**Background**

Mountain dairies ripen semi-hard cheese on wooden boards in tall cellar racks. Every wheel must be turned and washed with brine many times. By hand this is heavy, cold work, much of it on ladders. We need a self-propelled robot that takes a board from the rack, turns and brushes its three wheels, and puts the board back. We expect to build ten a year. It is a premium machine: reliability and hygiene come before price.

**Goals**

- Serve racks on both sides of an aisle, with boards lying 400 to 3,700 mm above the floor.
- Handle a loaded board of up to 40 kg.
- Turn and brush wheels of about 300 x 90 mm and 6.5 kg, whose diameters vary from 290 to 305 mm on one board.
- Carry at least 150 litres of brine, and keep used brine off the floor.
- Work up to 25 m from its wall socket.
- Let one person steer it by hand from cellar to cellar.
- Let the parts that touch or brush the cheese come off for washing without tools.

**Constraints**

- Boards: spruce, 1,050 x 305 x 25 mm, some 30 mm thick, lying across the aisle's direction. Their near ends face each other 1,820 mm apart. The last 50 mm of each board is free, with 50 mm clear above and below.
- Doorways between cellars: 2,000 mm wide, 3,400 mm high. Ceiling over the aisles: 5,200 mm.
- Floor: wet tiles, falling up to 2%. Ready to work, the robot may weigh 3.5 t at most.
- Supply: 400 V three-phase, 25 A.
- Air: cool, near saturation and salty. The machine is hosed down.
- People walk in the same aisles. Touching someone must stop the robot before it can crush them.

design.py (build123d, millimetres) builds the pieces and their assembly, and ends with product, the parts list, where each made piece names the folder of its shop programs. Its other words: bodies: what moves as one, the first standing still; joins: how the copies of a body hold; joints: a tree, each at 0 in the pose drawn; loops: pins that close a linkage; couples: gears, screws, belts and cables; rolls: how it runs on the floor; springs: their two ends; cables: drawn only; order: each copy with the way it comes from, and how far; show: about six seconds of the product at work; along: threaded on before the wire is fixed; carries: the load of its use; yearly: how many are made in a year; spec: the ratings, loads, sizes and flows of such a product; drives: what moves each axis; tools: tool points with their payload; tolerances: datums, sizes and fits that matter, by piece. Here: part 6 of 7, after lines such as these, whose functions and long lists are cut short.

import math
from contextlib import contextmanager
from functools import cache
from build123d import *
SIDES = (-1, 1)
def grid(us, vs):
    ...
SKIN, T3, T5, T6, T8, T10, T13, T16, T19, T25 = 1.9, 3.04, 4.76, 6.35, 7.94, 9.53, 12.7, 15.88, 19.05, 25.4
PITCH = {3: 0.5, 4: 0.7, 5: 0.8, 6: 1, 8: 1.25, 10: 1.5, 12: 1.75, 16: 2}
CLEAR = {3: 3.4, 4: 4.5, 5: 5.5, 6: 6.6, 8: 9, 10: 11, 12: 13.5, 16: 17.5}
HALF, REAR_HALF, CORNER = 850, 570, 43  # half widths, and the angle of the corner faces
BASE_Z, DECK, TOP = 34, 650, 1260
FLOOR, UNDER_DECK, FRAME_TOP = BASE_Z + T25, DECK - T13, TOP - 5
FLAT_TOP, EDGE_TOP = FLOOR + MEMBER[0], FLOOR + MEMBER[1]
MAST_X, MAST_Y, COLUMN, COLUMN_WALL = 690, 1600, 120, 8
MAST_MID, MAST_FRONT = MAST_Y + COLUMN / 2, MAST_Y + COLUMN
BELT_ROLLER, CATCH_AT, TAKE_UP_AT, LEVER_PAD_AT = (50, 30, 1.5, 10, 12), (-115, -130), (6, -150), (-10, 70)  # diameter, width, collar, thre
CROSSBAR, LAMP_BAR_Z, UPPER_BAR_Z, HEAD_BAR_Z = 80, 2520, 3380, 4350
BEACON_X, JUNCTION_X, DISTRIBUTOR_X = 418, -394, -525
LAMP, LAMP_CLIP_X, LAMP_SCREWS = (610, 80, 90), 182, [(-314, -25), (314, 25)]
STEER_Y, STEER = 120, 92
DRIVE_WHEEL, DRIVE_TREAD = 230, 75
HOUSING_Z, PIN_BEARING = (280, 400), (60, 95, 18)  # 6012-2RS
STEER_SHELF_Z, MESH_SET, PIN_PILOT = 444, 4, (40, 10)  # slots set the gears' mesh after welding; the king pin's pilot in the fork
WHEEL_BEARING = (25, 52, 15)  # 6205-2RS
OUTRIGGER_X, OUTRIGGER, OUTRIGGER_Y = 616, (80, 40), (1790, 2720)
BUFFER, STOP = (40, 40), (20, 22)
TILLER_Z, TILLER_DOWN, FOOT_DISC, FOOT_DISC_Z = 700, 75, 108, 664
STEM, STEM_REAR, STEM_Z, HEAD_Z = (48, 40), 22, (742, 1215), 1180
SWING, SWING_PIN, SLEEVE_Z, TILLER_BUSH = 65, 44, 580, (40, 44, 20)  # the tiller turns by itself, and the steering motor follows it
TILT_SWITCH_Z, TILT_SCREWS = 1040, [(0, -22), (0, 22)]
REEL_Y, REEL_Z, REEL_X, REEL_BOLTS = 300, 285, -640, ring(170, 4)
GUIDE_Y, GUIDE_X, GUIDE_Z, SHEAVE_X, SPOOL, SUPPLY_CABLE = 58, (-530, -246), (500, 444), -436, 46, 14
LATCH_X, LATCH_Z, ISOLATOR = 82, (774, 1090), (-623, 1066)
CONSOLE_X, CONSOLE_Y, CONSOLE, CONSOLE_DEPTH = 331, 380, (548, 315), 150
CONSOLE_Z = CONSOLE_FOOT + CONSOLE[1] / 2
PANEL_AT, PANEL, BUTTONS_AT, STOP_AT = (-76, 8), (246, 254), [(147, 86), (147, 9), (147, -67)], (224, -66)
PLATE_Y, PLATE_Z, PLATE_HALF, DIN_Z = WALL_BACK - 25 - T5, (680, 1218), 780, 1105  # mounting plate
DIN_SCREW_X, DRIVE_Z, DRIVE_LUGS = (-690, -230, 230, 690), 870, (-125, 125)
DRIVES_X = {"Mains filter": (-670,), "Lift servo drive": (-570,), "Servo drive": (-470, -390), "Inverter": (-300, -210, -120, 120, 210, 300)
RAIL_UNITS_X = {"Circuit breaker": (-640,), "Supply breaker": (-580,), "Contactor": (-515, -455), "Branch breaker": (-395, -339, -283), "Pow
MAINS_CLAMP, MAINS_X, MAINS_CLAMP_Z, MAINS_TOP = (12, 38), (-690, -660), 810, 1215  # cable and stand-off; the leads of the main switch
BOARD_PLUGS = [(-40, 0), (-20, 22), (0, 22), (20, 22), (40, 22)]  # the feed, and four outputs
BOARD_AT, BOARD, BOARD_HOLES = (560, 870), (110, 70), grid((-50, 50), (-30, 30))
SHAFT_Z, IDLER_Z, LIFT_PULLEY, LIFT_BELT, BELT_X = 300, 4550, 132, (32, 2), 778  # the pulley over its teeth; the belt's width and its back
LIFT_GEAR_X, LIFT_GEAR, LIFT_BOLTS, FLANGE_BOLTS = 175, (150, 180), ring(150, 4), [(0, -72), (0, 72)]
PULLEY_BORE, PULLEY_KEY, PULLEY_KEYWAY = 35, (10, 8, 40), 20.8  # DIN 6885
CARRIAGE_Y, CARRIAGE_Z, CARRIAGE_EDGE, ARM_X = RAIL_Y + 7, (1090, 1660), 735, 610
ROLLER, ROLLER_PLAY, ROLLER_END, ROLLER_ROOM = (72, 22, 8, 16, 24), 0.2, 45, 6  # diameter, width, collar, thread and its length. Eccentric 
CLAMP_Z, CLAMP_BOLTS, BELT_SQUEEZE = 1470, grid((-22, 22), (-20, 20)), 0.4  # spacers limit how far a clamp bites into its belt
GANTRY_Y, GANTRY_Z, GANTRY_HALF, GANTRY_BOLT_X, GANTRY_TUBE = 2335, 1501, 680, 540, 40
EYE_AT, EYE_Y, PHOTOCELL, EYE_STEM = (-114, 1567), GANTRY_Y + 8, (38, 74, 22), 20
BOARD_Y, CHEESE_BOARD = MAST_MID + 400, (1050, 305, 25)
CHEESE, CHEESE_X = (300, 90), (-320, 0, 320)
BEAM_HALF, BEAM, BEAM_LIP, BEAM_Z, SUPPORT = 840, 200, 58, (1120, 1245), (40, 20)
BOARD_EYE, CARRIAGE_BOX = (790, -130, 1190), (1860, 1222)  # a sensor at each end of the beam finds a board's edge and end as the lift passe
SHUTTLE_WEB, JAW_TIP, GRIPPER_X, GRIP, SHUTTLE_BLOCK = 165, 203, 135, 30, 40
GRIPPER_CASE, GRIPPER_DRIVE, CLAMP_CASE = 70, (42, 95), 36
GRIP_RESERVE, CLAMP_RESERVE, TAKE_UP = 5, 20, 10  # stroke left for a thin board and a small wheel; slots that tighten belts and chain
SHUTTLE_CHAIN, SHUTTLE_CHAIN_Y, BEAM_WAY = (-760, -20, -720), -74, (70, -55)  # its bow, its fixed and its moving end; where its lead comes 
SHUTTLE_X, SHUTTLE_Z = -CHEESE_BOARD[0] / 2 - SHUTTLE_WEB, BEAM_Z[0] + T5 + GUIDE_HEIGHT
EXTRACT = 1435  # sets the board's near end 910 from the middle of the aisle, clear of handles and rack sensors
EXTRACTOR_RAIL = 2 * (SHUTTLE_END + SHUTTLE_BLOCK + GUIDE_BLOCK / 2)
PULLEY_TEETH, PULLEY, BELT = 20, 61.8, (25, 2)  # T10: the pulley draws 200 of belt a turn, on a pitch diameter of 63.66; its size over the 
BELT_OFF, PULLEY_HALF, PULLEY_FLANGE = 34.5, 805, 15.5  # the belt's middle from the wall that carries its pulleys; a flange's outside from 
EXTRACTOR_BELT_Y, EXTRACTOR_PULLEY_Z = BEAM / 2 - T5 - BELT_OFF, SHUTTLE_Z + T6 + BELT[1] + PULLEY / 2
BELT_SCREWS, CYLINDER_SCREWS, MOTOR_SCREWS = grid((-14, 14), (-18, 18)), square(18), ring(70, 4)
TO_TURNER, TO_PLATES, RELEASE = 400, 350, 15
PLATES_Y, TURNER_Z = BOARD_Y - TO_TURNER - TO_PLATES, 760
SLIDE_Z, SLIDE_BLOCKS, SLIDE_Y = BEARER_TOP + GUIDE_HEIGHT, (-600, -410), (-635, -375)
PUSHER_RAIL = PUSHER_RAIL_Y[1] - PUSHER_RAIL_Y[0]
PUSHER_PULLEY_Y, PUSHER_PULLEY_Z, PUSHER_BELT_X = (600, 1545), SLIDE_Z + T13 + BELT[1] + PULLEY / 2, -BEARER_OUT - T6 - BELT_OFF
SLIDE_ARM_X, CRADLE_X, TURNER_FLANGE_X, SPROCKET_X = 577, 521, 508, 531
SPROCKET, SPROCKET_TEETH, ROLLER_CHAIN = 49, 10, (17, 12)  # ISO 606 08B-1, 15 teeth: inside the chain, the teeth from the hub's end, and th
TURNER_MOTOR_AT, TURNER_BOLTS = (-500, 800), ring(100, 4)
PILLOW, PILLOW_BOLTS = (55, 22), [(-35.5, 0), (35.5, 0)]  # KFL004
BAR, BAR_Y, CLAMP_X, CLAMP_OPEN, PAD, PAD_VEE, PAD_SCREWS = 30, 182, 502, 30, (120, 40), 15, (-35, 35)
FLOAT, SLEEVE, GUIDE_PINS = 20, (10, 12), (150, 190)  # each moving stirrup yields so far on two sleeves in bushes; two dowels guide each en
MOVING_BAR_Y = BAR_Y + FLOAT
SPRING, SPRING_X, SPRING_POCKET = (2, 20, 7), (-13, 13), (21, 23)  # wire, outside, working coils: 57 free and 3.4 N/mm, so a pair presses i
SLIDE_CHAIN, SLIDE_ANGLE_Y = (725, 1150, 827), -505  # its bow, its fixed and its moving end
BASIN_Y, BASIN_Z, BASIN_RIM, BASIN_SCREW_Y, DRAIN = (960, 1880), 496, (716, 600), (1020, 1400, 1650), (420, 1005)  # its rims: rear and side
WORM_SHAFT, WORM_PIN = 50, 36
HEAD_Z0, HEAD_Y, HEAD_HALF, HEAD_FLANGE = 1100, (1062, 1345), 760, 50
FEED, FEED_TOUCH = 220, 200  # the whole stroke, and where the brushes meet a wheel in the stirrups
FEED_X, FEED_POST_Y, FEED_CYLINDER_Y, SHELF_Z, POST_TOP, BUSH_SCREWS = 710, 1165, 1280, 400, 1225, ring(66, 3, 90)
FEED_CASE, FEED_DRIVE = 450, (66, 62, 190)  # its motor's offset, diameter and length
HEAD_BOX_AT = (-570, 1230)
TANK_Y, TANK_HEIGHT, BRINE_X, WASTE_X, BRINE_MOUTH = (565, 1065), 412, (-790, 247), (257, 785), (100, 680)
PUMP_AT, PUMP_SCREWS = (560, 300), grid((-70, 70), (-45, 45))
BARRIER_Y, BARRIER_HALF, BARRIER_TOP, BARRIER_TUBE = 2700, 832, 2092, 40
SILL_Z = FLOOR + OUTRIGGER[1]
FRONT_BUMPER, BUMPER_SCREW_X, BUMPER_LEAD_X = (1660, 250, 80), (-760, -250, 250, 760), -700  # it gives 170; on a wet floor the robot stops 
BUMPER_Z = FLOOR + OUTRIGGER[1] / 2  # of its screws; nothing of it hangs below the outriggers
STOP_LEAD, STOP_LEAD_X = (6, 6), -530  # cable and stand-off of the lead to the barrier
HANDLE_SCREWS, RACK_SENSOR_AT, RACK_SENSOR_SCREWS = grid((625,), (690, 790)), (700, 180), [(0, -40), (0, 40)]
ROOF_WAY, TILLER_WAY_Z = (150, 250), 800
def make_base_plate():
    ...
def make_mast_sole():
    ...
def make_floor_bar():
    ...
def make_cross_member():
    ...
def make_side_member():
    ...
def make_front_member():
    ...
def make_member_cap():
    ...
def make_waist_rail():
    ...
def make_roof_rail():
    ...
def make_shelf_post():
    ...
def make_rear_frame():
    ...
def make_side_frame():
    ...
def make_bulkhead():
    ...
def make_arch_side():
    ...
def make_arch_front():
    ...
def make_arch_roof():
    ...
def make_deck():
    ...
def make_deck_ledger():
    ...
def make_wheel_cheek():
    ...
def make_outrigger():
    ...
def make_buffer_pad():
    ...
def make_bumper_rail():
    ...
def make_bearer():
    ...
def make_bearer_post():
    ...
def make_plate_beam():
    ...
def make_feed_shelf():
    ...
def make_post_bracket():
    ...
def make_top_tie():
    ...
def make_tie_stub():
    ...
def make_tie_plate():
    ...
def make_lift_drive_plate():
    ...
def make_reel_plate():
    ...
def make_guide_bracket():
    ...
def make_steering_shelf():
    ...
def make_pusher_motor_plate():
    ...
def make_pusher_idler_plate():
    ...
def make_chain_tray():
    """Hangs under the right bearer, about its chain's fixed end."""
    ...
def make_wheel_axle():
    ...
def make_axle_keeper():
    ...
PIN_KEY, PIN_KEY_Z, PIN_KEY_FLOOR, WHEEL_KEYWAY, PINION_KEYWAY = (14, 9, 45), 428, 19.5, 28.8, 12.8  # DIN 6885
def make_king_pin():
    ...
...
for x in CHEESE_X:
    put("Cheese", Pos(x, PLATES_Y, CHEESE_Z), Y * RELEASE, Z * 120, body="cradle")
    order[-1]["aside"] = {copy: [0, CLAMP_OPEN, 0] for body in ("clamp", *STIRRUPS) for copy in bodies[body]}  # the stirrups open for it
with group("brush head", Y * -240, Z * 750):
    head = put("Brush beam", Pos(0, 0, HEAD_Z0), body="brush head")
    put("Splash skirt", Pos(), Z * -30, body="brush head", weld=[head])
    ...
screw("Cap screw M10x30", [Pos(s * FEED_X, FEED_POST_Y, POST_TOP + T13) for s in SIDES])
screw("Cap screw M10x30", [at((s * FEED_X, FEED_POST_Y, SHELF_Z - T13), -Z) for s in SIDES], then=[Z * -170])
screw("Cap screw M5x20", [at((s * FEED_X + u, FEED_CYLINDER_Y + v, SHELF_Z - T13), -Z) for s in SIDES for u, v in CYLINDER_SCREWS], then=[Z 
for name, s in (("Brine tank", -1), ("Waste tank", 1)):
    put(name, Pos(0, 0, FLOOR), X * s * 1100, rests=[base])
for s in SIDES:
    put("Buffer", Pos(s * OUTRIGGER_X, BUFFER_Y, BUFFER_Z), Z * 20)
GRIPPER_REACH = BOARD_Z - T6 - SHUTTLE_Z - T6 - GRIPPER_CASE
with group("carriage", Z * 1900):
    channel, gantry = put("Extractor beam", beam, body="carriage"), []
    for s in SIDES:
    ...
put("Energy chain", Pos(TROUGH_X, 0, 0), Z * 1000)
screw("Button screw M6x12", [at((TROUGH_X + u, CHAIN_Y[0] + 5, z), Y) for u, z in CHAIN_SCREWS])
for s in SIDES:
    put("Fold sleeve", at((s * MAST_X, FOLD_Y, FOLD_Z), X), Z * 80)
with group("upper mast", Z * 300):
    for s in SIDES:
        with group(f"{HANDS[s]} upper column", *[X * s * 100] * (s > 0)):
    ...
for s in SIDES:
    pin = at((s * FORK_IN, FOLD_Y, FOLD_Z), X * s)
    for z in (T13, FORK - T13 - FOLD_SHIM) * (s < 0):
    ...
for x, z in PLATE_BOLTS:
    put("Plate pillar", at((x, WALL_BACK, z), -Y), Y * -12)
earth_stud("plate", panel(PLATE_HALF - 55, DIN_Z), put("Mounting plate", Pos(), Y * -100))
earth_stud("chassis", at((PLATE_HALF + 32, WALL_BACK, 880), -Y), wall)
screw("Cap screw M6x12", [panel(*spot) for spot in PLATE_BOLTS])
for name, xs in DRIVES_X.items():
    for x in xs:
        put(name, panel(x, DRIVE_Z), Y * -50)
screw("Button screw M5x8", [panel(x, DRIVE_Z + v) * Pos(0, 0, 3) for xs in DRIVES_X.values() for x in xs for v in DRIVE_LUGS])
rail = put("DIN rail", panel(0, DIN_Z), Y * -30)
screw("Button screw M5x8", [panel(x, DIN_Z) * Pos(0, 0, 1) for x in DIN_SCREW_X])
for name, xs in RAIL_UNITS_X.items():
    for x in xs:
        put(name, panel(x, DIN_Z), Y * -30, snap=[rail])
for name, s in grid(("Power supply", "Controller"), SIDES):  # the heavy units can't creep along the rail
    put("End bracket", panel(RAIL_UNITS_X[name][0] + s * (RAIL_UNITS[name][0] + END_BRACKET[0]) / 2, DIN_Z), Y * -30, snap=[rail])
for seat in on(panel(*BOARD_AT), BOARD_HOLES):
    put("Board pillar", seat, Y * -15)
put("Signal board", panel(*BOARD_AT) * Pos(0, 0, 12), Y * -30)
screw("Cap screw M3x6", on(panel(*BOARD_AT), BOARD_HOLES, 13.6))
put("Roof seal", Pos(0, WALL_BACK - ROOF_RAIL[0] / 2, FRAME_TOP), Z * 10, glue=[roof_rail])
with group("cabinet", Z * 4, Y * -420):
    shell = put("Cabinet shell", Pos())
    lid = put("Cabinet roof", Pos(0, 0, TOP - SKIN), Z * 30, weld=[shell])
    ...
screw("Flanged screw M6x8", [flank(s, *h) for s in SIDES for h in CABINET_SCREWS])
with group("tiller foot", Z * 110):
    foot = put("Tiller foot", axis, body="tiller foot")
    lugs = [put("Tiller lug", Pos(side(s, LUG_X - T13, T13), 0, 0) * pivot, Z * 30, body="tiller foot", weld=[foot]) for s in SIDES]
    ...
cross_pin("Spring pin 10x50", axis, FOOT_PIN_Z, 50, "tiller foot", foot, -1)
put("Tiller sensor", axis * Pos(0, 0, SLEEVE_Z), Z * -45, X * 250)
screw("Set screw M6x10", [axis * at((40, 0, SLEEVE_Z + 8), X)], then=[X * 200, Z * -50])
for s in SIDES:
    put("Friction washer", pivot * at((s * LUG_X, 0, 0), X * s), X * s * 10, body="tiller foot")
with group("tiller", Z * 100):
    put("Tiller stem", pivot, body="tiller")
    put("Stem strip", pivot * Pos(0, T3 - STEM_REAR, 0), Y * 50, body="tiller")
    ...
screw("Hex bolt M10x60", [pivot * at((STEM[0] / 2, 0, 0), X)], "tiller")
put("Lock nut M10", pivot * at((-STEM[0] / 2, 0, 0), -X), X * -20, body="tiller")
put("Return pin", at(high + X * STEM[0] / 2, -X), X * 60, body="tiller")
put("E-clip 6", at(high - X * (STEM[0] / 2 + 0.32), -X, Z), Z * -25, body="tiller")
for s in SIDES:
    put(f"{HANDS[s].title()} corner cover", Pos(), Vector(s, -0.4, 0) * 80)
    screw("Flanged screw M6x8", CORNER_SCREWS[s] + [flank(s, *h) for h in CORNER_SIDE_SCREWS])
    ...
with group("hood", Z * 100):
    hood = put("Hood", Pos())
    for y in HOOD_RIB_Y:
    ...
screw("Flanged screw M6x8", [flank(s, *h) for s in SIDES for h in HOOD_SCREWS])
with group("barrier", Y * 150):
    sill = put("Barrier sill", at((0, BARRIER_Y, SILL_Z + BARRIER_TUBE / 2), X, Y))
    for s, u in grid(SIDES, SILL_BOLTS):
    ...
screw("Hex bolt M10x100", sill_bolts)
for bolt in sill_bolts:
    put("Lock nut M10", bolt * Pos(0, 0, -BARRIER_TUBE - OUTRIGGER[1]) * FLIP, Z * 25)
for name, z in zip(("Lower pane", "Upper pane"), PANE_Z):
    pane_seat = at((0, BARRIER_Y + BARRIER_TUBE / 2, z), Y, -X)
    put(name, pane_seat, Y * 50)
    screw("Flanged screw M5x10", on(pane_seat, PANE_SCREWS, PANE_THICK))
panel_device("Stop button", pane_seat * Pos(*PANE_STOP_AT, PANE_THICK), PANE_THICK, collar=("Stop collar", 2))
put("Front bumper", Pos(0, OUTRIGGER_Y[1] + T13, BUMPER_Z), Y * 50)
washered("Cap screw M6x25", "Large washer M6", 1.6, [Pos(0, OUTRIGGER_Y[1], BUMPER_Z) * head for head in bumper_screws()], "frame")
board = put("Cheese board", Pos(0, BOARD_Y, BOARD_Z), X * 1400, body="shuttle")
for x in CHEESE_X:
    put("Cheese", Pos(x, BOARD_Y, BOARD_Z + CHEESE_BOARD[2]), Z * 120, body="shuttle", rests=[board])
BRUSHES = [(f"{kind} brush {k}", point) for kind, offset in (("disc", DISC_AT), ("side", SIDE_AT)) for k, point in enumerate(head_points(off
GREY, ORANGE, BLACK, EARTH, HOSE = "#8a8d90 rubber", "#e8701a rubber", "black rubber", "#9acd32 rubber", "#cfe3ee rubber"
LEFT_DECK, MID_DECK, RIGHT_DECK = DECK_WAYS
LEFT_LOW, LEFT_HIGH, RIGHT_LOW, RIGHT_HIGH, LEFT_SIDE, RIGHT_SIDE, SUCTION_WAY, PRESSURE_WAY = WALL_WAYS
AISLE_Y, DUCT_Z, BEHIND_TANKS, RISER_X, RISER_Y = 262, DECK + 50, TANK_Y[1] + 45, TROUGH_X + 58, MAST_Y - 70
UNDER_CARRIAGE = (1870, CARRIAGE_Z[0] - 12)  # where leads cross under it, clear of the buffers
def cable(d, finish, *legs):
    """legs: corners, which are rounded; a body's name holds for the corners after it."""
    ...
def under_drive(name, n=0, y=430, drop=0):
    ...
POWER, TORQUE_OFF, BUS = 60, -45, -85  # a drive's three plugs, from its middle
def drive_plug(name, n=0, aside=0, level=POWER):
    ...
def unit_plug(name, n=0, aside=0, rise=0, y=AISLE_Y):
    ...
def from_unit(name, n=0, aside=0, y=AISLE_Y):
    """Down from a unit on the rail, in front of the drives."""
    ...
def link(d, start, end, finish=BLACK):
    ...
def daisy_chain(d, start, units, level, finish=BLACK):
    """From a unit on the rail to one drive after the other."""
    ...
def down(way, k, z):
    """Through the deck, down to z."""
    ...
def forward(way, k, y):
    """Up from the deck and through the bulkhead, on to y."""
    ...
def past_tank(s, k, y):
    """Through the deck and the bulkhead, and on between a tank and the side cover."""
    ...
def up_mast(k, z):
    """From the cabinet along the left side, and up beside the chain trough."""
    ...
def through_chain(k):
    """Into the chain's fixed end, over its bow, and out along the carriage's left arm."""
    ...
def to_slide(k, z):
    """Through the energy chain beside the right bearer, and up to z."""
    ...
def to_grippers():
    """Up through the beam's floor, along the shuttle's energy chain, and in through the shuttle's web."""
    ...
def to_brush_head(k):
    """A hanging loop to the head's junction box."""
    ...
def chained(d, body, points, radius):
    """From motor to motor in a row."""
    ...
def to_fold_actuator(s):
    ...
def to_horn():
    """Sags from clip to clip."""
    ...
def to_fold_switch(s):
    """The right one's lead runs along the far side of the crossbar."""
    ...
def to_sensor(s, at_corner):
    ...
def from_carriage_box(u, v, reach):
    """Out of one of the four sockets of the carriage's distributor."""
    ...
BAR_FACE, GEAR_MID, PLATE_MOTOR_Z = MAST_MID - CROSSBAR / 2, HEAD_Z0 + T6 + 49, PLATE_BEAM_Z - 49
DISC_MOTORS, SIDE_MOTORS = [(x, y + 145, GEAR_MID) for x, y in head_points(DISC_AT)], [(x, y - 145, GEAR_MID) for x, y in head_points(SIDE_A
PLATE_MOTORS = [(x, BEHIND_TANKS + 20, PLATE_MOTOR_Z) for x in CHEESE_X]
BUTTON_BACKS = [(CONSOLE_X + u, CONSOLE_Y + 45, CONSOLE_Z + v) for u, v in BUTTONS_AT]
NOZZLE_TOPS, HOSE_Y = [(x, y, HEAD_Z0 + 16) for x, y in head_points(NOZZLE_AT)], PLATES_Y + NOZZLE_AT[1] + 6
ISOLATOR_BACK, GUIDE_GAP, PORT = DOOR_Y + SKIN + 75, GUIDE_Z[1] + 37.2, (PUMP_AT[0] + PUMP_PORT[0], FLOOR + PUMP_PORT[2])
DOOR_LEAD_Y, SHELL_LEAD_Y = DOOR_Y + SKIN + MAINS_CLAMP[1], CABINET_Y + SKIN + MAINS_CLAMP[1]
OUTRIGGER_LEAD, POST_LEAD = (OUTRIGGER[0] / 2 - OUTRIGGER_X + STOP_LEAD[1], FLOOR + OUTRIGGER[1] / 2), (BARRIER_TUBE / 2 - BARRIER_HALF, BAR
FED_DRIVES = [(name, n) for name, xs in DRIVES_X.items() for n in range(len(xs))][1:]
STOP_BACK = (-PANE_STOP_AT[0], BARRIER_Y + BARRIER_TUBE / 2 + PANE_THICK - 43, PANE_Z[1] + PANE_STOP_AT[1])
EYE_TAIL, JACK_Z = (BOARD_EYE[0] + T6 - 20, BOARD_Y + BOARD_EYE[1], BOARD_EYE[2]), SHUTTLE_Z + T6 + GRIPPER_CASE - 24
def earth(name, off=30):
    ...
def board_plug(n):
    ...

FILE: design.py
# Rails
#   3 x 400 V, 25 A (13.5 A drawn), 5G4: wall socket with a 25 A breaker and a type B residual-current trip > trailing cable > reel's slip rings > main switch > circuit breaker > filter > two safety contactors in series > three branch breakers.
#   3 x 400 V, 3 x 16 A, 4G2.5: branch 1 > lift drive; branch 2 > both servo drives and inverters 1 to 3; branch 3 > inverters 4 to 6.
#   Earth: slip ring > terminal strip > mounting plate, chassis, cabinet shell, both doors, steering fork and carriage, each by a stud of its own; a brush reaches the drive wheel, and a spring the extractor's pulley.
#   24 V, 40 A: supply breaker > power supply > fuse block > safety relay, controller, heater and signal board; and through two actuator contactors in series to both actuator drivers.
#   24 V, 4 x 1 A: signal board > terminal strip > mast lead to lamp, beacon and horn; sensors and console lamps.
# Motors; brake, thermistor and encoder cores run in the same screened cable. One field bus leads from the controller through all nine drives, and one to both actuator drivers
#   lift 3 kW, 21 A peak: lift servo drive, 4G2.5 + 2 pairs, past the brine tank. Extractor 0.75 kW and pusher 0.4 kW, 6 A peak: servo drives 1 and 2, 4G1 + 2 pairs. All three have absolute encoders.
#   steering 0.37 kW, travel 1.1 kW and turner 0.75 kW: inverters 3, 4 and 6, with their brake outputs. Three plates, three disc and three side brushes: inverters 5, 1 and 2, each row in parallel, with its thermistors in series.
#   two fold actuators (10 A each) and two feed cylinders (10 A), never together: actuator driver 1. Two grippers (3 A each), both clamp cylinders on one bridge (6 A) and the pump (2.5 A): actuator driver 2.
# Inputs, by the terminal strip to the controller, two rack sensors, both tank levels, both fold switches (by the mast's distributor),
#   tiller head with the tilt switch, the tiller's angle sensor, panel and buttons. The carriage rises only while both fold switches see the mast upright.
# Stops: both stop buttons, the front bumper and the four bumper sensors reach the safety relay in two channels; it drops all four contactors and the drives' safe torque off, and the spring brakes close.
cables = [
    cable(SUPPLY_CABLE, "yellow rubber", (SHEAVE_X, REEL_Y, REEL_Z + 165), (SHEAVE_X, GUIDE_Y + 60, GUIDE_GAP), (SHEAVE_X, -10, GUIDE_GAP), (-640, -350, 445), (-745, -620, 475), (-850, -900, 530), (-945, -1200, 605), (-1042, -1500, 702)),
    cable(12, BLACK, (REEL_X, REEL_Y, REEL_Z), (LEFT_DECK[0], REEL_Y, REEL_Z), (*LEFT_DECK, REEL_Z + 120), (*LEFT_DECK, 800), (LEFT_DECK[0], 250, 800), (-450, 250, 800), (-450, 240, 715), "left door", (MAINS_X[0], DOOR_LEAD_Y, 715), (MAINS_X[0], DOOR_LEAD_Y, 900), (ISOLATOR[0], 290, 950), (ISOLATOR[0], 290, ISOLATOR[1] - 20), (ISOLATOR[0], ISOLATOR_BACK, ISOLATOR[1] - 20)),
    cable(12, BLACK, "left door", (ISOLATOR[0], ISOLATOR_BACK, ISOLATOR[1] + 20), (ISOLATOR[0], 290, ISOLATOR[1] + 20), (-530, 290, ISOLATOR[1] + 20), (-530, 250, 990), (MAINS_X[1], DOOR_LEAD_Y, 930), (MAINS_X[1], DOOR_LEAD_Y, 740), "frame", (-390, SHELL_LEAD_Y, 740), (-390, SHELL_LEAD_Y, MAINS_TOP), (-640, SHELL_LEAD_Y, MAINS_TOP), (-640, 350, MAINS_TOP), *unit_plug("Circuit breaker", 0, 0, 12, 350)[::-1]),
    link(12, unit_plug("Circuit breaker", 0, -14, -12, 335), [drive_plug("Mains filter", 0, -8)[0], (DRIVES_X["Mains filter"][0] - 8, 335, DRIVE_Z + POWER)]),
    link(12, [drive_plug("Mains filter", 0, 8)[0], (DRIVES_X["Mains filter"][0] + 8, 345, DRIVE_Z + POWER), (DRIVES_X["Mains filter"][0] + 8, 345, 1015)], [*unit_plug("Contactor", 0, -14, -12, 345), (RAIL_UNITS_X["Contactor"][0] - 14, 345, 1015)]),
    link(12, unit_plug("Contactor", 0, -14, 14, 350), unit_plug("Contactor", 1, 14, 14, 350)),
    link(12, unit_plug("Contactor", 1, -14, -12, 350), unit_plug("Branch breaker", 0, 14, 12, 350)),
    *[link(12, unit_plug("Branch breaker", n, -14, 12, 380), unit_plug("Branch breaker", n + 1, 14, 12, 380)) for n in (0, 1)],
    *[lead for n, units in enumerate((FED_DRIVES[:1], FED_DRIVES[1:6], FED_DRIVES[6:])) for lead in daisy_chain(10, unit_plug("Branch breaker", n, 0, -12, AISLE_Y - 20), units, POWER)],
    link(8, unit_plug("Circuit breaker", 0, 14, -12, 395), unit_plug("Supply breaker", 0, 14, -12, 395)),
    link(8, unit_plug("Supply breaker", 0, 0, 12, 320), unit_plug("Power supply", 0, -35, 12, 320)),
    link(10, unit_plug("Power supply", 0, 30, -18, 310), unit_plug("Fuse block", 0, -20, -12, 310)),
    *[link(6, unit_plug("Fuse block", 0, 12 * k - 24, 18, 330 - 8 * k), unit_plug(name, 0, -15, 15, 330 - 8 * k)) for k, name in enumerate(("Safety relay", "Controller", "Cabinet heater"))],
    link(8, unit_plug("Fuse block", 0, 20, 18, 355), unit_plug("Actuator contactor", 0, 0, 15, 355)),
    link(8, unit_plug("Actuator contactor", 0, -12, -15, 365), unit_plug("Actuator contactor", 1, 12, 15, 365)),
    *[link(8, unit_plug("Actuator contactor", 1, 12 * n - 6, -15, 318 - 12 * n), unit_plug("Actuator driver", n, -20, 15, 318 - 12 * n)) for n in (0, 1)],
    link(5, [*unit_plug("Fuse block", 0, 20, -12, 270), (RAIL_UNITS_X["Fuse block"][0] + 20, 270, 1025), (BOARD_AT[0] + BOARD_PLUGS[0][0], 400, 1025)], board_plug(0)),
    *[link(4, board_plug(n), unit_plug("Terminal strip", 0, BOARD_AT[0] + BOARD_PLUGS[n][0] - RAIL_UNITS_X["Terminal strip"][0], 8, 400 - 12 * n)) for n in range(1, 5)],
    link(8, unit_plug("Controller", 0, 90, 0, 340), unit_plug("Terminal strip", 0, -55, 0, 340), GREY),
    link(6, unit_plug("Safety relay", 0, 10, 0, 282), unit_plug("Terminal strip", 0, -45, 0, 282), GREY),
    *[link(4, unit_plug("Safety relay", 0, 14 - 5 * k, 8, 338 - 5 * k), unit_plug(name, n, 0, 0, 338 - 5 * k), GREY) for k, (name, n) in enumerate(grid(("Contactor", "Actuator contactor"), (0, 1)))],
    *daisy_chain(5, unit_plug("Safety relay", 0, -10, -15, AISLE_Y - 20), FED_DRIVES, TORQUE_OFF, GREY),
    *daisy_chain(6, unit_plug("Controller", 0, -80, -20, AISLE_Y - 20), FED_DRIVES, BUS, GREY),
    link(6, unit_plug("Controller", 0, 105, -20, 345), unit_plug("Actuator driver", 0, -25, -8, 345), GREY),
    link(6, unit_plug("Actuator driver", 0, 20, 4, 360), unit_plug("Actuator driver", 1, 20, 4, 360), GREY),
    cable(5, EARTH, (REEL_X, REEL_Y + 12, REEL_Z), (LEFT_DECK[0] + 40, REEL_Y + 12, REEL_Z), (LEFT_DECK[0] + 40, 470, 580), (MID_DECK[0] - 80, 470, 580), *down(MID_DECK, 2, 580)[::-1], *from_unit("Terminal strip", 0, 50)[::-1]),
    *[cable(4, EARTH, *unit_plug("Terminal strip", 0, 60 - 6 * k, 8, 410 - 10 * k), *earth(name, off)) for k, (name, off) in enumerate((("plate", 80), ("chassis", 120), ("right jamb", 120)))],
    *[cable(4, EARTH, *earth(f"{HANDS[s]} jamb", 50)[::-1], f"{HANDS[s]} door", *earth(f"{HANDS[s]} door", 70)) for s in SIDES],
    cable(4, EARTH, *from_unit("Terminal strip", 0, 54), *down(MID_DECK, 0, 610), (ROOF_WAY[0] - 12, ROOF_WAY[1], 610), (ROOF_WAY[0] - 12, ROOF_WAY[1], 255), (90, 350, 255), "steering", (-40, 300, 259), earth("fork")[1]),
    cable(4, EARTH, *from_unit("Terminal strip", 0, 60), *through_chain(2.5)[:-1], *earth("carriage", 100)),
    cable(5, GREY, *from_unit("Terminal strip", 0, 20), *down(MID_DECK, 4, 590), (80, STEER_Y + 90, 590), (80, STEER_Y, SLEEVE_Z - 30), (39, STEER_Y, SLEEVE_Z - 30)),
    # Running gear and lift
    cable(10, ORANGE, *under_drive("Inverter", 2), *down(MID_DECK, 3, 612), (0, 360, 612), (0, 360, STEER_SHELF_Z + T13 + 109)),
    cable(11, ORANGE, *under_drive("Inverter", 3, 360), *down(MID_DECK, 5, 595), (*ROOF_WAY, 595), (*ROOF_WAY, 215), (190, 345, 215), "steering", (40, 330, 215), (80, 225, 235), (150, STEER_Y, 235), (150, STEER_Y, DRIVE_WHEEL / 2 + 63)),
    cable(14, ORANGE, *under_drive("Lift servo drive"), *past_tank(-1, 3, BEHIND_TANKS - 10), (LEFT_SIDE[0] - 13, BEHIND_TANKS - 10, SHAFT_Z), (LIFT_GEAR_X, BEHIND_TANKS - 10, SHAFT_Z), (LIFT_GEAR_X, MAST_MID - LIFT_GEAR[1] / 2 - 300, SHAFT_Z)),
    *[to_sensor(*key) for key in BUMPER_SENSORS],
    *[cable(5, GREY, *from_unit("Terminal strip", 0, 10 + 5 * s), *past_tank(s, 1, RACK_SENSOR_AT[0]), (s * RIGHT_SIDE[0], *RACK_SENSOR_AT), (s * HALF, *RACK_SENSOR_AT)) for s in SIDES],
    cable(6, GREY, *from_unit("Terminal strip", 0, 30), *past_tank(-1, 0, BEHIND_TANKS - 40), (LEFT_SIDE[0] + 13, BEHIND_TANKS, FLAT_TOP + 6), (STOP_LEAD_X, BEHIND_TANKS, FLAT_TOP + 6), (STOP_LEAD_X, 1560, FLAT_TOP + 6), (OUTRIGGER_LEAD[0], 1640, FLAT_TOP + 6), (OUTRIGGER_LEAD[0], 1770, OUTRIGGER_LEAD[1]), (OUTRIGGER_LEAD[0], BARRIER_Y - 30, OUTRIGGER_LEAD[1]), (OUTRIGGER_LEAD[0], BARRIER_Y - 30, SILL_Z + 30), (*POST_LEAD, SILL_Z + 30), (*POST_LEAD, STOP_BACK[2]), (STOP_BACK[0], BARRIER_Y - 60, STOP_BACK[2]), STOP_BACK),
    cable(5, GREY, (BUMPER_LEAD_X, OUTRIGGER_Y[1] + T13, BUMPER_Z), (BUMPER_LEAD_X, POST_LEAD[1] - 8, BUMPER_Z), (POST_LEAD[0], POST_LEAD[1] - 8, SILL_Z + 60), (POST_LEAD[0], POST_LEAD[1] - 8, STOP_BACK[2] - 8), (STOP_BACK[0], BARRIER_Y - 60, STOP_BACK[2] - 8), (*STOP_BACK[:2], STOP_BACK[2] - 8)),
    # Treatment unit
    cable(10, BLACK, *under_drive("Inverter", 4, 380), *past_tank(1, 0, BEHIND_TANKS - 60), (RIGHT_SIDE[0] + 13, PLATE_MOTORS[2][1], PLATE_MOTOR_Z), (CHEESE_X[2] + 45, *PLATE_MOTORS[2][1:])),
    *chained(10, "frame", PLATE_MOTORS, 45),
    cable(10, ORANGE, *under_drive("Servo drive", 1, 400), *forward(LEFT_LOW, 1, 600), (LEFT_LOW[0], 600, 880), (-430, 600, 880), (-430, 600, PUSHER_PULLEY_Z + 40)),
    cable(10, ORANGE, *under_drive("Inverter", 5, 460), *to_slide(0, TURNER_Z + 60), (300, PLATES_Y + SLIDE_Y[0], TURNER_MOTOR_AT[1]), (300, PLATES_Y + TURNER_MOTOR_AT[0] - 63, TURNER_MOTOR_AT[1])),
    cable(4, GREY, *from_unit("Actuator driver", 1, -10), *to_slide(1, TURNER_Z + 30), (-600, PLATES_Y + SLIDE_Y[0] - 10, TURNER_Z + 30), (-600, 760, TURNER_Z + 55), (-600, PLATES_Y, TURNER_Z + 55), (-600, PLATES_Y, TURNER_Z), "cradle", (-CRADLE_X - 16, PLATES_Y, TURNER_Z), (-CLAMP_X - CLAMP_CASE / 2, PLATES_Y, TURNER_Z)),
    cable(4, GREY, "cradle", *[point for s in SIDES for point in [(s * CLAMP_X, PLATES_Y - 160, TURNER_Z - CLAMP_CASE / 2), (s * CLAMP_X, PLATES_Y - 160, TURNER_Z - 34), (s * (CLAMP_X - 30), PLATES_Y - BAR_Y - 15, TURNER_Z - 34)][::-s]]),
    *[cable(7, GREY, *from_unit("Actuator driver", 0, 10 * s), *forward(way, 3 * (s < 0), 620), (s * (FEED_X + FEED_DRIVE[0]), 720, SHELF_Z + 200), (s * (FEED_X + FEED_DRIVE[0]), FEED_CYLINDER_Y - FEED_DRIVE[1] / 2, SHELF_Z + 200)) for s, way in zip(SIDES, (LEFT_LOW, RIGHT_LOW))],
    *[cable(9, BLACK, *under_drive("Inverter", k, 450 + 20 * k), *to_brush_head(k)) for k in (0, 1)],
    cable(9, BLACK, "brush head", (HEAD_BOX_AT[0], HEAD_BOX_AT[1] + 36, HEAD_Z0 + 30), (HEAD_BOX_AT[0], DISC_MOTORS[0][1], HEAD_Z0 + 30), (DISC_MOTORS[0][0] - 45, *DISC_MOTORS[0][1:])),
    cable(9, BLACK, "brush head", (HEAD_BOX_AT[0] + 45, HEAD_BOX_AT[1] - 36, HEAD_Z0 + 30), (HEAD_BOX_AT[0] + 45, SIDE_MOTORS[0][1], HEAD_Z0 + 30), (SIDE_MOTORS[0][0] - 45, *SIDE_MOTORS[0][1:])),
    *chained(9, "brush head", DISC_MOTORS, 45),
    *chained(9, "brush head", SIDE_MOTORS, 45),
    cable(6, GREY, *from_unit("Actuator driver", 1, 10), *down(RIGHT_DECK, 2, 300), (PUMP_AT[0] + 70, PUMP_AT[1], 240), (PUMP_AT[0] + 70, PUMP_AT[1], FLOOR + 100)),
    cable(5, GREY, *from_unit("Terminal strip", 0, 40), *past_tank(-1, 2, 640), (-700, 640, 530), (-700, 640, FLOOR + TANK_HEIGHT)),
    cable(5, GREY, *from_unit("Terminal strip", 0, 35), *past_tank(1, 3, 640), (700, 640, 530), (700, 640, FLOOR + TANK_HEIGHT)),
    cable(16, HOSE, (*BRINE_MOUTH, FLOOR + 7), (*BRINE_MOUTH, SUCTION_WAY[1] + 6), (SUCTION_WAY[0], 470, SUCTION_WAY[1]), (300, 470, 500), (PORT[0] - 60, 440, 300), (PORT[0], 440, PORT[1]), (PORT[0], PUMP_AT[1] + PUMP_PORT[1], PORT[1])),
    cable(10, HOSE, (PORT[0], PUMP_AT[1] - PUMP_PORT[1], PORT[1]), (PORT[0], 180, PORT[1]), (PRESSURE_WAY[0], 180, PRESSURE_WAY[1]), (PRESSURE_WAY[0], 620, PRESSURE_WAY[1]), (812, 620, PRESSURE_WAY[1] + 50), (812, 1000, 800), "brush head", (812, HOSE_Y, 800), (812, HOSE_Y, HEAD_Z0 + 60), (NOZZLE_TOPS[0][0], HOSE_Y, HEAD_Z0 + 60), NOZZLE_TOPS[0]),
    *[cable(10, HOSE, "brush head", (x + 45, HOSE_Y, HEAD_Z0 + 60), (x, HOSE_Y, HEAD_Z0 + 60), (x, y, z)) for x, y, z in NOZZLE_TOPS[1:]],
    # Carriage
    cable(10, GREY, *under_drive("Servo drive", 0, 370), *through_chain(0), (PULLEY_HALF, *UNDER_CARRIAGE), (PULLEY_HALF, BOARD_Y + 310, CARRIAGE_Z[0] - 12), (PULLEY_HALF, BOARD_Y + 310, EXTRACTOR_PULLEY_Z - 40)),
    cable(6, GREY, *from_unit("Actuator driver", 1, 0), *through_chain(1), *to_grippers()),
    cable(6, GREY, "shuttle", *[(SHUTTLE_X + s * (GRIPPER_X - 25 - GRIPPER_DRIVE[1]), BOARD_Y, JACK_Z) for s in SIDES]),
    cable(6, GREY, *from_unit("Terminal strip", 0, 46), *through_chain(2)[:-1], (-760, *CARRIAGE_BOX), (-ARM_X - T13 - 70, *CARRIAGE_BOX)),
    cable(4, GREY, "carriage", *from_carriage_box(12, 54, 22), (-690, 1920, CARRIAGE_Z[0] - 12), (-660, 1980, CARRIAGE_Z[0] - 12), (-ARM_X + 20, 2000, CARRIAGE_Z[0] - 12), (-ARM_X + 20, GANTRY_Y + 26, CARRIAGE_Z[0] - 12), (-ARM_X + 20, GANTRY_Y + 26, GANTRY_Z - 16), (EYE_AT[0], GANTRY_Y + 50, GANTRY_Z - 16), (EYE_AT[0], GANTRY_Y + 50, EYE_AT[1]), (EYE_AT[0], EYE_Y - T5 + EYE_STEM, EYE_AT[1])),
    cable(4, GREY, "carriage", *from_carriage_box(-12, 54, 30), (-720, *EYE_TAIL[1:]), (-EYE_TAIL[0], *EYE_TAIL[1:])),
    cable(4, GREY, "carriage", *from_carriage_box(-12, 26, 25), (-ARM_X - T13 - 26, EYE_TAIL[1] + 15, BEAM_Z[1] - 13), (660, EYE_TAIL[1] + 15, BEAM_Z[1] - 13), (720, *EYE_TAIL[1:]), EYE_TAIL),
    # Mast
    cable(11, GREY, *from_unit("Actuator driver", 0, 22), *up_mast(3, LAMP_BAR_Z - 130), (-600, MAST_Y - 12, LAMP_BAR_Z - 70), (-540, MAST_Y - 4, LAMP_BAR_Z - 18), (JUNCTION_X - 75, MAST_Y - 4, LAMP_BAR_Z - 18)),
    *[to_fold_actuator(s) for s in SIDES],
    cable(7, GREY, *from_unit("Terminal strip", 0, 0), *up_mast(-0.5, LAMP_BAR_Z - 260), (RISER_X, MAST_Y - 10, LAMP_BAR_Z - 170), (-600, MAST_Y - 12, LAMP_BAR_Z - 90), (-540, MAST_Y - 4, LAMP_BAR_Z - 32), (JUNCTION_X - 75, MAST_Y - 4, LAMP_BAR_Z - 32)),
    *[to_fold_switch(s) for s in SIDES],
    cable(5, GREY, (JUNCTION_X + 44, BAR_FACE - 22, LAMP_BAR_Z - 41), (JUNCTION_X + 44, BAR_FACE - 22, LAMP_BAR_Z - 95), (JUNCTION_X + 28, MAST_MID, LAMP_BAR_Z - 95), (JUNCTION_X + 28, MAST_MID, LAMP_BAR_Z - 56), (-LAMP[0] / 2 - 26, MAST_MID, LAMP_BAR_Z - 56)),
    cable(5, GREY, (-BEACON_X, BAR_FACE - 28, LAMP_BAR_Z - 41), (-BEACON_X, BAR_FACE - 28, LAMP_BAR_Z - 72), (-BEACON_X, BAR_FACE, LAMP_BAR_Z - 72)),
    to_horn(),
    cable(5, GREY, (JUNCTION_X - 30, BAR_FACE - 22, LAMP_BAR_Z + 31), (JUNCTION_X - 30, BAR_FACE - 22, LAMP_BAR_Z + 66), (DISTRIBUTOR_X + 12, BAR_FACE - 22, LAMP_BAR_Z + 66), (DISTRIBUTOR_X + 12, MAST_MID - 28, LAMP_BAR_Z + 66)),
    # Tiller and console
    cable(6, BLACK, *unit_plug("Controller", 0, -110, 0, 300), (0, 300, TILLER_WAY_Z), (0, STEER_Y + 42, TILLER_WAY_Z), (17, STEER_Y + 42, TILLER_Z + 52), "tiller", (17, STEER_Y - 12, TILLER_Z + 52), (17, STEER_Y - 12, STEM_Z[1])),
    cable(4, BLACK, "tiller", (0, STEER_Y - 4, TILT_SWITCH_Z + 28), (0, STEER_Y - 4, STEM_Z[1])),
    cable(8, GREY, (RAIL_UNITS_X["Controller"][0] + 90, PLATE_Y - 55, DIN_Z + 62.5), (RAIL_UNITS_X["Controller"][0] + 90, PLATE_Y - 55, TOP - 50), (CONSOLE_X - 8, CONSOLE_Y + 75, TOP - 50), (CONSOLE_X - 8, CONSOLE_Y + 75, TOP + 40), (CONSOLE_X + PANEL_AT[0], CONSOLE_Y + 110, CONSOLE_Z), (CONSOLE_X + PANEL_AT[0], CONSOLE_Y + 45, CONSOLE_Z)),
    *[cable(4, GREY, (CONSOLE_X + 10, CONSOLE_Y + 45, z), (CONSOLE_X + 10, y + 35, z), (x, y + 35, z), (x, y, z)) for x, y, z in BUTTON_BACKS],
    cable(6, GREY, (RAIL_UNITS_X["Safety relay"][0], PLATE_Y - 45, DIN_Z + 50), (RAIL_UNITS_X["Safety relay"][0], PLATE_Y - 45, TOP - 35), (CONSOLE_X + 8, CONSOLE_Y + 82, TOP - 35), (CONSOLE_X + 8, CONSOLE_Y + 82, TOP + 55), (CONSOLE_X + STOP_AT[0], CONSOLE_Y + 110, TOP + 55), (CONSOLE_X + STOP_AT[0], CONSOLE_Y + 110, CONSOLE_Z + STOP_AT[1]), (CONSOLE_X + STOP_AT[0], CONSOLE_Y + 43, CONSOLE_Z + STOP_AT[1])),
]


def spin(names, degrees):
    return {name: degrees for name in names}


SPINDLES = [name for name, _ in BRUSHES] + ["plate 1", "plate 2", "plate 3"]
show = [
    {"move": {"roll": 400, "steering": 6, "lift": 1100}, "seconds": 1.2},
    {"move": {"steering": 0, "extractor": EXTRACT, "pusher": TO_PLATES}, "seconds": 1.1},
    {"move": {"right gripper": -GRIP, "left gripper": GRIP, "turner": 180}, "seconds": 1.1},
    {"move": {"right gripper": 0, "left gripper": 0, "pusher": 0}, "seconds": 0.5},
    {"move": {"extractor": 0, "brush feed": -FEED_TOUCH, "clamp": CLAMP_OPEN / 2}, "seconds": 1},
    {"move": {"lift": 0, **spin(SPINDLES, 720)}, "seconds": 1.3, "steady": True},
    {"move": {"brush feed": 0, "clamp": 0}, "seconds": 0.5},
]


# ======== Pieces
def made(folder, material="stainless steel 304", finish=None, **more):
    return {"folder": folder, "material": material, "finish": finish or material, **more}


def bought(name, grams=None, finish="stainless steel 304", material="stainless steel 304", threads=(), **more):
    return {"bought": name, "finish": finish, "material": material, **({"grams": grams} if grams else {}), **({"threads": list(threads)} if threads else {}), **more}


def tapped(mouths, d, depth, pitch=None):
    return [{"male": False, "d": d, "pitch": pitch or PITCH[d], "from": list(m.position), "to": list(m.position - up(m, depth))} for m in mouths]


def stud(d, z0, z1, pitch=None):
    return [{"male": True, "d": d, "pitch": pitch or PITCH[d], "from": [0, 0, z0], "to": [0, 0, z1]}]

def copies(name, piece):
    return [place * piece for place in places[name]]


if __name__ == "__main__":
    assembly = Compound(children=[
        *copies("Base plate", make_base_plate()),  # Base plate
        *copies("Mast sole", make_mast_sole()),  # Mast sole
        *copies("Floor bar", make_floor_bar()),  # Floor bar
        *copies("Cross member", make_cross_member()),  # Cross member
        *copies("Front member", make_front_member()),  # Front member
        *copies("Side member", make_side_member()),  # Side member
        *copies("Member cap", make_member_cap()),  # Member cap
        *copies("Bulkhead", make_bulkhead()),  # Bulkhead
        *copies("Waist rail", make_waist_rail()),  # Waist rail
        *copies("Roof rail", make_roof_rail()),  # Roof rail
        *copies("Shelf post", make_shelf_post()),  # Shelf post
        *copies("Arch side", make_arch_side()),  # Arch side
        *copies("Arch front", make_arch_front()),  # Arch front
        *copies("Arch roof", make_arch_roof()),  # Arch roof
        *copies("Rear frame", make_rear_frame()),  # Rear frame
        *copies("Guide bracket", make_guide_bracket()),  # Guide bracket
        *copies("Reel plate", make_reel_plate()),  # Reel plate
        *copies("Steering shelf", make_steering_shelf()),  # Steering shelf
        *copies("Lift drive plate", make_lift_drive_plate()),  # Lift drive plate
        *copies("Wheel cheek", make_wheel_cheek()),  # Wheel cheek
        *copies("Outrigger", make_outrigger()),  # Outrigger
        *copies("Buffer pad", make_buffer_pad()),  # Buffer pad
        *copies("Crush sleeve", make_crush_sleeve()),  # Crush sleeve
        *copies("Bearer post", make_bearer_post()),  # Bearer post
        *copies("Bearer", make_bearer()),  # Bearer
        *copies("Side frame", make_side_frame()),  # Side frame
        *copies("Deck ledger", make_deck_ledger()),  # Deck ledger
        *copies("Feed shelf", make_feed_shelf()),  # Feed shelf
        *copies("Post bracket", make_post_bracket()),  # Post bracket
        *copies("Bumper rail", make_bumper_rail()),  # Bumper rail
        *copies("Plate beam", make_plate_beam()),  # Plate beam
        *copies("Chain tray", make_chain_tray()),  # Chain tray
        *copies("Pusher motor plate", make_pusher_motor_plate()),  # Pusher motor plate
        *copies("Pusher idler plate", make_pusher_idler_plate()),  # Pusher idler plate
        *copies("Top tie", make_top_tie()),  # Top tie
        *copies("Tie stub", make_tie_stub()),  # Tie stub
        *copies("Tie plate", make_tie_plate()),  # Tie plate
        *copies("Wheel axle", make_wheel_axle()),  # Wheel axle
        *copies("Axle keeper", make_axle_keeper()),  # Axle keeper
        *copies("King pin housing", make_king_pin_housing()),  # King pin housing
        *copies("Steering wheel", make_steering_wheel()),  # Steering wheel
        *copies("Fork top", make_fork_top()),  # Fork top
        *copies("Fork leg", make_fork_leg()),  # Fork leg
        *copies("Fork nose", make_fork_nose()),  # Fork nose
        *copies("King pin", make_king_pin()),  # King pin
        *copies("Wheel guard", make_wheel_guard()),  # Wheel guard
        *copies("Steering pinion", make_steering_pinion()),  # Steering pinion
        *copies("Guide rod", make_guide_rod()),  # Guide rod
        *copies("Guide sheave", make_guide_sheave()),  # Guide sheave
        *copies("Guide spool", make_guide_spool()),  # Guide spool
        *copies("Deck", make_deck()),  # Deck
        *copies("Tiller sleeve", make_tiller_sleeve()),  # Tiller sleeve
        *copies("Lower left tube", make_lower_left_tube()),  # Lower left tube
        *copies("Lower right tube", make_lower_right_tube()),  # Lower right tube
        *copies("Lower rail", make_lower_rail()),  # Lower rail
        *copies("Mast foot", make_mast_foot()),  # Mast foot
        *copies("Bearing pad", make_bearing_pad()),  # Bearing pad
        *copies("Crossbar pad", make_crossbar_pad()),  # Crossbar pad
        *copies("Lower cheek", make_lower_cheek()),  # Lower cheek
        *copies("Fold bush", make_fold_bush()),  # Fold bush
        *copies("Belt catch", make_belt_catch()),  # Belt catch
        *copies("Lever pad", make_lever_pad()),  # Lever pad
        *copies("Take-up lever", make_take_up_lever()),  # Take-up lever
        *copies("Chain trough", make_chain_trough()),  # Chain trough
        *copies("Chain bracket", make_chain_bracket()),  # Chain bracket
        *copies("Trough strap", make_trough_strap()),  # Trough strap
        *copies("Actuator plate", make_actuator_plate()),  # Actuator plate
        *copies("Actuator lug", make_actuator_lug()),  # Actuator lug
        *copies("Lamp crossbar", make_lamp_crossbar()),  # Lamp crossbar
        *copies("Crossbar end", make_crossbar_end()),  # Crossbar end
        *copies("Gas spring lug", make_gas_spring_lug()),  # Gas spring lug
        *copies("Basin", make_basin()),  # Basin
        *copies("Basin side", make_basin_side()),  # Basin side
        *copies("Drain collar", make_drain_collar()),  # Drain collar
        *copies("Standpipe", make_standpipe()),  # Standpipe
        *copies("Plate spindle", make_plate_spindle()),  # Plate spindle
        *copies("Plate hub", make_plate_hub()),  # Plate hub
        *copies("Plate disc", make_plate_disc()),  # Plate disc
        *copies("Plate rib", make_plate_rib()),  # Plate rib
        *copies("Left lift shaft", make_left_lift_shaft()),  # Left lift shaft
        *copies("Right lift shaft", make_right_lift_shaft()),  # Right lift shaft
        *copies("Apron", make_apron()),  # Apron
        *copies("Slide plate", make_slide_plate()),  # Slide plate
        *copies("Turner motor plate", make_turner_motor_plate()),  # Turner motor plate
        *copies("Slide arm", make_slide_arm()),  # Slide arm
        *copies("Fixed stirrup bar", make_fixed_stirrup_bar()),  # Fixed stirrup bar
        *copies("Cradle end", make_cradle_end()),  # Cradle end
        *copies("Cradle stub", make_cradle_stub()),  # Cradle stub
        *copies("Driven stub", make_driven_stub()),  # Driven stub
        *copies("Moving stirrup bar", make_moving_stirrup_bar()),  # Moving stirrup bar
        *copies("Bar shoe", make_bar_shoe()),  # Bar shoe
        *copies("Stirrup", make_stirrup()),  # Stirrup
        *copies("Stirrup pad", make_stirrup_pad()),  # Stirrup pad
        *copies("Brush beam", make_brush_beam()),  # Brush beam
        *copies("Splash skirt", make_splash_skirt()),  # Splash skirt
        *copies("Feed bush", make_feed_bush()),  # Feed bush
        *copies("Feed post", make_feed_post()),  # Feed post
        *copies("Extractor beam", make_extractor_beam()),  # Extractor beam
        *copies("Carriage arm", make_carriage_arm()),  # Carriage arm
        *copies("Carriage plate", make_carriage_plate()),  # Carriage plate
        *copies("Roller plate", make_roller_plate()),  # Roller plate
        *copies("Gantry post", make_gantry_post()),  # Gantry post
        *copies("Chain arm", make_chain_arm()),  # Chain arm
        *copies("Gantry bar", make_gantry_bar()),  # Gantry bar
        *copies("Photocell bracket", make_photocell_bracket()),  # Photocell bracket
        *copies("Photocell holder", make_photocell_holder()),  # Photocell holder
        *copies("Gantry brace", make_gantry_brace()),  # Gantry brace
        *copies("Post fender", make_post_fender()),  # Post fender
        *copies("Board sensor bracket", make_board_sensor_bracket()),  # Board sensor bracket
        *copies("Shuttle", make_shuttle()),  # Shuttle
        *copies("Gripper jaw", make_gripper_jaw()),  # Gripper jaw
        *copies("Board support", make_board_support()),  # Board support
        *copies("Fold sleeve", make_fold_sleeve()),  # Fold sleeve
        *copies("Upper left tube", make_upper_left_tube()),  # Upper left tube
        *copies("Upper right tube", make_upper_right_tube()),  # Upper right tube
        *copies("Upper rail", make_upper_rail()),  # Upper rail
        *copies("Column cap", make_column_cap()),  # Column cap
        *copies("Cheek spacer", make_cheek_spacer()),  # Cheek spacer
        *copies("Upper cheek", make_upper_cheek()),  # Upper cheek
        *copies("Fold flag", make_fold_flag()),  # Fold flag
        *copies("Crossbar", make_crossbar()),  # Crossbar
        *copies("Chain flag", make_chain_flag()),  # Chain flag
        *copies("Idler axle", make_idler_axle()),  # Idler axle
        *copies("Idler spacer", make_idler_spacer()),  # Idler spacer
        *copies("Lift idler", make_lift_idler()),  # Lift idler
        *copies("Fold pin", make_fold_pin()),  # Fold pin
        *copies("Actuator pin", make_actuator_pin()),  # Actuator pin
        *copies("Gas spring pin", make_gas_spring_pin()),  # Gas spring pin
        *copies("Tension block", make_tension_block()),  # Tension block
        *copies("Lift clamp block", make_lift_clamp_block()),  # Lift clamp block
        *copies("Pulley guard", make_pulley_guard()),  # Pulley guard
        *copies("Mounting plate", make_mounting_plate()),  # Mounting plate
        *copies("Signal board", make_signal_board()),  # Signal board
        *copies("Cabinet shell", make_cabinet_shell()),  # Cabinet shell
        *copies("Cabinet roof", make_cabinet_roof()),  # Cabinet roof
        *copies("Door rim", make_door_rim()),  # Door rim
        *copies("Left door", make_left_door()),  # Left door
        *copies("Right door", make_right_door()),  # Right door
        *copies("Latch cam", make_latch_cam()),  # Latch cam
        *copies("Console plinth", make_console_plinth()),  # Console plinth
        *copies("Plinth gasket", make_plinth_gasket()),  # Plinth gasket
        *copies("Console case", make_console_case()),  # Console case
        *copies("Console lid", make_console_lid()),  # Console lid
        *copies("Tiller foot", make_tiller_foot()),  # Tiller foot
        *copies("Tiller lug", make_tiller_lug()),  # Tiller lug
        *copies("Tiller stem", make_tiller_stem()),  # Tiller stem
        *copies("Stem strip", make_stem_strip()),  # Stem strip
        *copies("Return pin", make_return_pin()),  # Return pin
        *copies("Left corner cover", make_left_corner_cover()),  # Left corner cover
        *copies("Left rear cover", make_left_rear_cover()),  # Left rear cover
        *copies("Rear flap", make_rear_flap()),  # Rear flap
        *copies("Corner flap", make_corner_flap()),  # Corner flap
        *copies("Flap flag", make_flap_flag()),  # Flap flag
        *copies("Bumper sensor bracket", make_bumper_sensor_bracket()),  # Bumper sensor bracket
        *copies("Window edging", make_window_edging()),  # Window edging
        *copies("Lower side cover", make_lower_side_cover()),  # Lower side cover
        *copies("Upper side cover", make_upper_side_cover()),  # Upper side cover
        *copies("Right corner cover", make_right_corner_cover()),  # Right corner cover
        *copies("Right rear cover", make_right_rear_cover()),  # Right rear cover
        *copies("Hood", make_hood()),  # Hood
        *copies("Hood rib", make_hood_rib()),  # Hood rib
        *copies("Shield holder", make_shield_holder()),  # Shield holder
        *copies("Mast shield", make_mast_shield()),  # Mast shield
        *copies("Barrier sill", make_barrier_sill()),  # Barrier sill
        *copies("Barrier post", make_barrier_post()),  # Barrier post
        *copies("Barrier rail", make_barrier_rail()),  # Barrier rail
        *copies("Barrier top", make_barrier_top()),  # Barrier top
        *copies("Lower pane", make_lower_pane()),  # Lower pane
        *copies("Upper pane", make_upper_pane()),  # Upper pane
        *copies("Cable clamp 6", make_cable_clamp(*STOP_LEAD)),  # Cable clamp 6
        *copies("Dowel 12x30", make_dowel(12, 30)),  # Dowel 12x30
        *copies("Cable entry 44", make_cable_entry(44, T6)),  # Cable entry 44
        *copies("Cable entry 40", make_cable_entry(40, SKIN)),  # Cable entry 40
        *copies("Load wheel", make_load_wheel()),  # Load wheel
        *copies("Bearing 6205 inner ring", make_inner_ring(*WHEEL_BEARING)),  # Bearing 6205 inner ring
        *copies("Bearing 6205 outer ring", make_outer_ring(*WHEEL_BEARING)),  # Bearing 6205 outer ring
        *copies("Wheel spacer", make_ring(25.1, 35, 2.5)),  # Wheel spacer
        *copies("Steering gearmotor", make_worm_gearmotor(110, 100, 220, TURNER_BOLTS, 8)),  # Steering gearmotor
        *copies("Steering gearmotor shaft", make_output_shaft(20, 67, key=6)),  # Steering gearmotor shaft
        *copies("Bearing 6012 inner ring", make_inner_ring(*PIN_BEARING)),  # Bearing 6012 inner ring
        *copies("Bearing 6012 outer ring", make_outer_ring(*PIN_BEARING)),  # Bearing 6012 outer ring
        *copies("Earth stud", make_earth_stud()),  # Earth stud
        *copies("Earthing brush", make_earthing_brush()),  # Earthing brush
        *copies("Earthing spring", make_earthing_spring()),  # Earthing spring
        *copies("Key 14x9x45", make_key(*PIN_KEY)),  # Key 14x9x45
        *copies("Hub gearmotor", make_hub_gearmotor()),  # Hub gearmotor
        *copies("Hub gearmotor output", make_hub_output()),  # Hub gearmotor output
        *copies("Drive wheel", make_drive_wheel()),  # Drive wheel
        *copies("Bumper sensor", make_barrel_sensor()),  # Bumper sensor
        *copies("Reel housing", make_reel_housing()),  # Reel housing
        *copies("Reel drum", make_reel_drum()),  # Reel drum
        *copies("Cable coil", make_cable_coil()),  # Cable coil
        *copies("Guide collar", make_guide_collar()),  # Guide collar
        *copies("Brine pump", make_pump()),  # Brine pump
        *copies("Tiller bush", make_flanged_bush(*TILLER_BUSH)),  # Tiller bush
        *copies("Cable entry 50", make_cable_entry(50, T13)),  # Cable entry 50
        *copies("Cabinet seal", make_cabinet_seal()),  # Cabinet seal
        *copies("Deck sealant", make_deck_sealant()),  # Deck sealant
        *copies("Beacon base", make_beacon_base()),  # Beacon base
        *copies("Beacon lens", make_beacon_lens()),  # Beacon lens
        *copies("Horn", make_horn()),  # Horn
        *copies("Lamp body", make_lamp_body()),  # Lamp body
        *copies("Lamp diffuser", make_lamp_diffuser()),  # Lamp diffuser
        *copies("Junction box", make_junction_box()),  # Junction box
        *copies("Sensor distributor", make_distributor()),  # Sensor distributor
        *copies("Fold switch", make_fold_switch()),  # Fold switch
        *copies("Brine tank", make_tank(BRINE_X, BRINE_MOUTH, 20)),  # Brine tank
        *copies("Waste tank", make_tank(WASTE_X, DRAIN, 100)),  # Waste tank
        *copies("Lip seal", make_ring(SEAL[0] - 0.04, SEAL[1] + 0.08, SEAL[2])),  # Lip seal
        *copies("Plate gearmotor", make_worm_gearmotor(90, 90, 190, MOTOR_SCREWS, 6)),  # Plate gearmotor
        *copies("Plate gearmotor shaft", make_output_shaft(20, WORM_SHAFT, pin=WORM_PIN)),  # Plate gearmotor shaft
        *copies("Spring pin 6x28", make_ring(3.6, 6, 28)),  # Spring pin 6x28
        *copies("Bonded seal M6", make_ring(6.7, 11, 1)),  # Bonded seal M6
        *copies("Spring pin 6x36", make_ring(3.6, 6, 36)),  # Spring pin 6x36
        *copies("Lift gearmotor", make_lift_gearmotor()),  # Lift gearmotor
        *copies("Lift gearmotor hub", make_lift_gear_hub()),  # Lift gearmotor hub
        *copies("Lift bearing", make_flange_bearing(FLANGE_BOLTS, 88, 40, 52, CLEAR[12])),  # Lift bearing
        *copies("Lift bearing insert", make_bearing_insert(40, 40, 52, 10)),  # Lift bearing insert
        *copies("Key 12x8x60", make_key(12, 8, 60)),  # Key 12x8x60
        *copies("Key 10x8x40", make_key(*PULLEY_KEY)),  # Key 10x8x40
        *copies("Lift pulley", make_lift_pulley()),  # Lift pulley
        *copies("Large washer M10", make_ring(10.5, 30, 2.5)),  # Large washer M10
        *copies("Large washer M12", make_ring(13.5, 44, 4)),  # Large washer M12
        *copies("Pusher rail", make_profile_rail(PUSHER_RAIL)),  # Pusher rail
        *copies("Guide block", make_guide_block()),  # Guide block
        *copies("End stop", make_buffer(*STOP, 6)),  # End stop
        *copies("Turner gearmotor", make_turner_gearmotor()),  # Turner gearmotor
        *copies("Turner gearmotor shaft", make_output_shaft(20, 47, pin=SPROCKET_X + SPROCKET_PIN - TURNER_FLANGE_X)),  # Turner gearmotor shaft
        *copies("Sprocket", make_sprocket()),  # Sprocket
        *copies("Turner bearing", make_flange_bearing(PILLOW_BOLTS, *PILLOW, 30, 10)),  # Turner bearing
        *copies("Turner bearing insert", make_bearing_insert(20, PILLOW[1], 30)),  # Turner bearing insert
        *copies("Dowel 12x20", make_dowel(12, 20)),  # Dowel 12x20
        *copies("Stirrup bush", make_ring(SLEEVE[0] + 0.06, SLEEVE[1] + 0.04, BAR)),  # Stirrup bush
        *copies("Stirrup sleeve", make_ring(6.4, SLEEVE[0], FLOAT + BAR)),  # Stirrup sleeve
        *copies("Stirrup spring", make_compression_spring(*SPRING, FLOAT + SPRING_POCKET[1])),  # Stirrup spring
        *copies("Large washer M6", make_ring(6.4, 18, 1.6)),  # Large washer M6
        *copies("Clamp cylinder", make_cylinder_case(CLAMP_CASE, 280, CLAMP_OPEN + CLAMP_RESERVE, 16, round_case=True)),  # Clamp cylinder
        *copies("Clamp cylinder rod", make_cylinder_rod(16, BAR_Y + MOVING_BAR_Y + CLAMP_OPEN - 280)),  # Clamp cylinder rod
        *copies("Turner chain", make_belt(chain_run.length, SPROCKET, *ROLLER_CHAIN)),  # Turner chain
        *copies("Pusher servo", make_servo_gearmotor(210)),  # Pusher servo
        *copies("Pusher servo shaft", make_output_shaft(16, 54, key=5)),  # Pusher servo shaft
        *copies("Belt pulley", make_belt_pulley()),  # Belt pulley
        *copies("Idler stud", make_idler_stud()),  # Idler stud
        *copies("Idler wheel", make_idler_wheel()),  # Idler wheel
        *copies("Track roller stud", make_roller_stud(*ROLLER)),  # Track roller stud
        *copies("Track roller wheel", make_roller_wheel(*ROLLER)),  # Track roller wheel
        *copies("Belt roller stud", make_roller_stud(*BELT_ROLLER)),  # Belt roller stud
        *copies("Belt roller wheel", make_roller_wheel(*BELT_ROLLER)),  # Belt roller wheel
        *copies("Pusher belt", make_belt(PUSHER_PULLEY_Y[1] - PUSHER_PULLEY_Y[0], PULLEY, *BELT)),  # Pusher belt

        *copies("Spacer ring 5x1.6", make_ring(5.3, 10, BELT[1] - BELT_SQUEEZE)),  # Spacer ring 5x1.6
        *copies("Belt clamp", make_belt_clamp()),  # Belt clamp
        *copies("Cheese", make_cheese()),  # Cheese
        *copies("Brush gearmotor", make_worm_gearmotor(90, 90, 190, MOTOR_SCREWS, 6)),  # Brush gearmotor
        *copies("Brush gearmotor shaft", make_output_shaft(20, WORM_SHAFT, pin=WORM_PIN, hole=THUMB_HOLE)),  # Brush gearmotor shaft
        *copies("Disc brush", make_brush_core(DISC_BACK, DISC_BRUSH[0])),  # Disc brush
        *copies("Disc bristles", make_disc_bristles()),  # Disc bristles
        *copies("Side brush", make_brush_core(SIDE_END)),  # Side brush
        *copies("Side bristles", make_side_bristles()),  # Side bristles
        *copies("Nozzle", make_nozzle()),  # Nozzle
        *copies("Washer M6", make_ring(6.4, 12, 1.6)),  # Washer M6
        *copies("Feed cylinder", make_feed_cylinder()),  # Feed cylinder
        *copies("Feed cylinder rod", make_cylinder_rod(20, HEAD_Z0 - SHELF_Z - FEED_CASE)),  # Feed cylinder rod
        *copies("Buffer", make_buffer(*BUFFER, 8)),  # Buffer
        *copies("Photocell", make_photocell()),  # Photocell
        *copies("Board sensor", make_board_sensor()),  # Board sensor
        *copies("Extractor rail", make_profile_rail(EXTRACTOR_RAIL)),  # Extractor rail
        *copies("Gripper cylinder", make_gripper_cylinder()),  # Gripper cylinder
        *copies("Gripper cylinder rod", make_cylinder_rod(20, GRIPPER_REACH + GRIP_RESERVE)),  # Gripper cylinder rod
        *copies("Extractor servo", make_servo_gearmotor(245)),  # Extractor servo
        *copies("Extractor servo shaft", make_output_shaft(16, 54, key=5)),  # Extractor servo shaft
        *copies("Extractor belt", make_belt(2 * PULLEY_HALF, PULLEY, *BELT)),  # Extractor belt
        *copies("Energy chain", make_energy_chain()),  # Energy chain
        *copies("Slide chain", make_small_chain(*SLIDE_CHAIN)),  # Slide chain
        *copies("Shuttle chain", make_small_chain(*SHUTTLE_CHAIN)),  # Shuttle chain
        *copies("Chain end", make_chain_end()),  # Chain end
        *copies("Fold actuator", make_fold_actuator()),  # Fold actuator
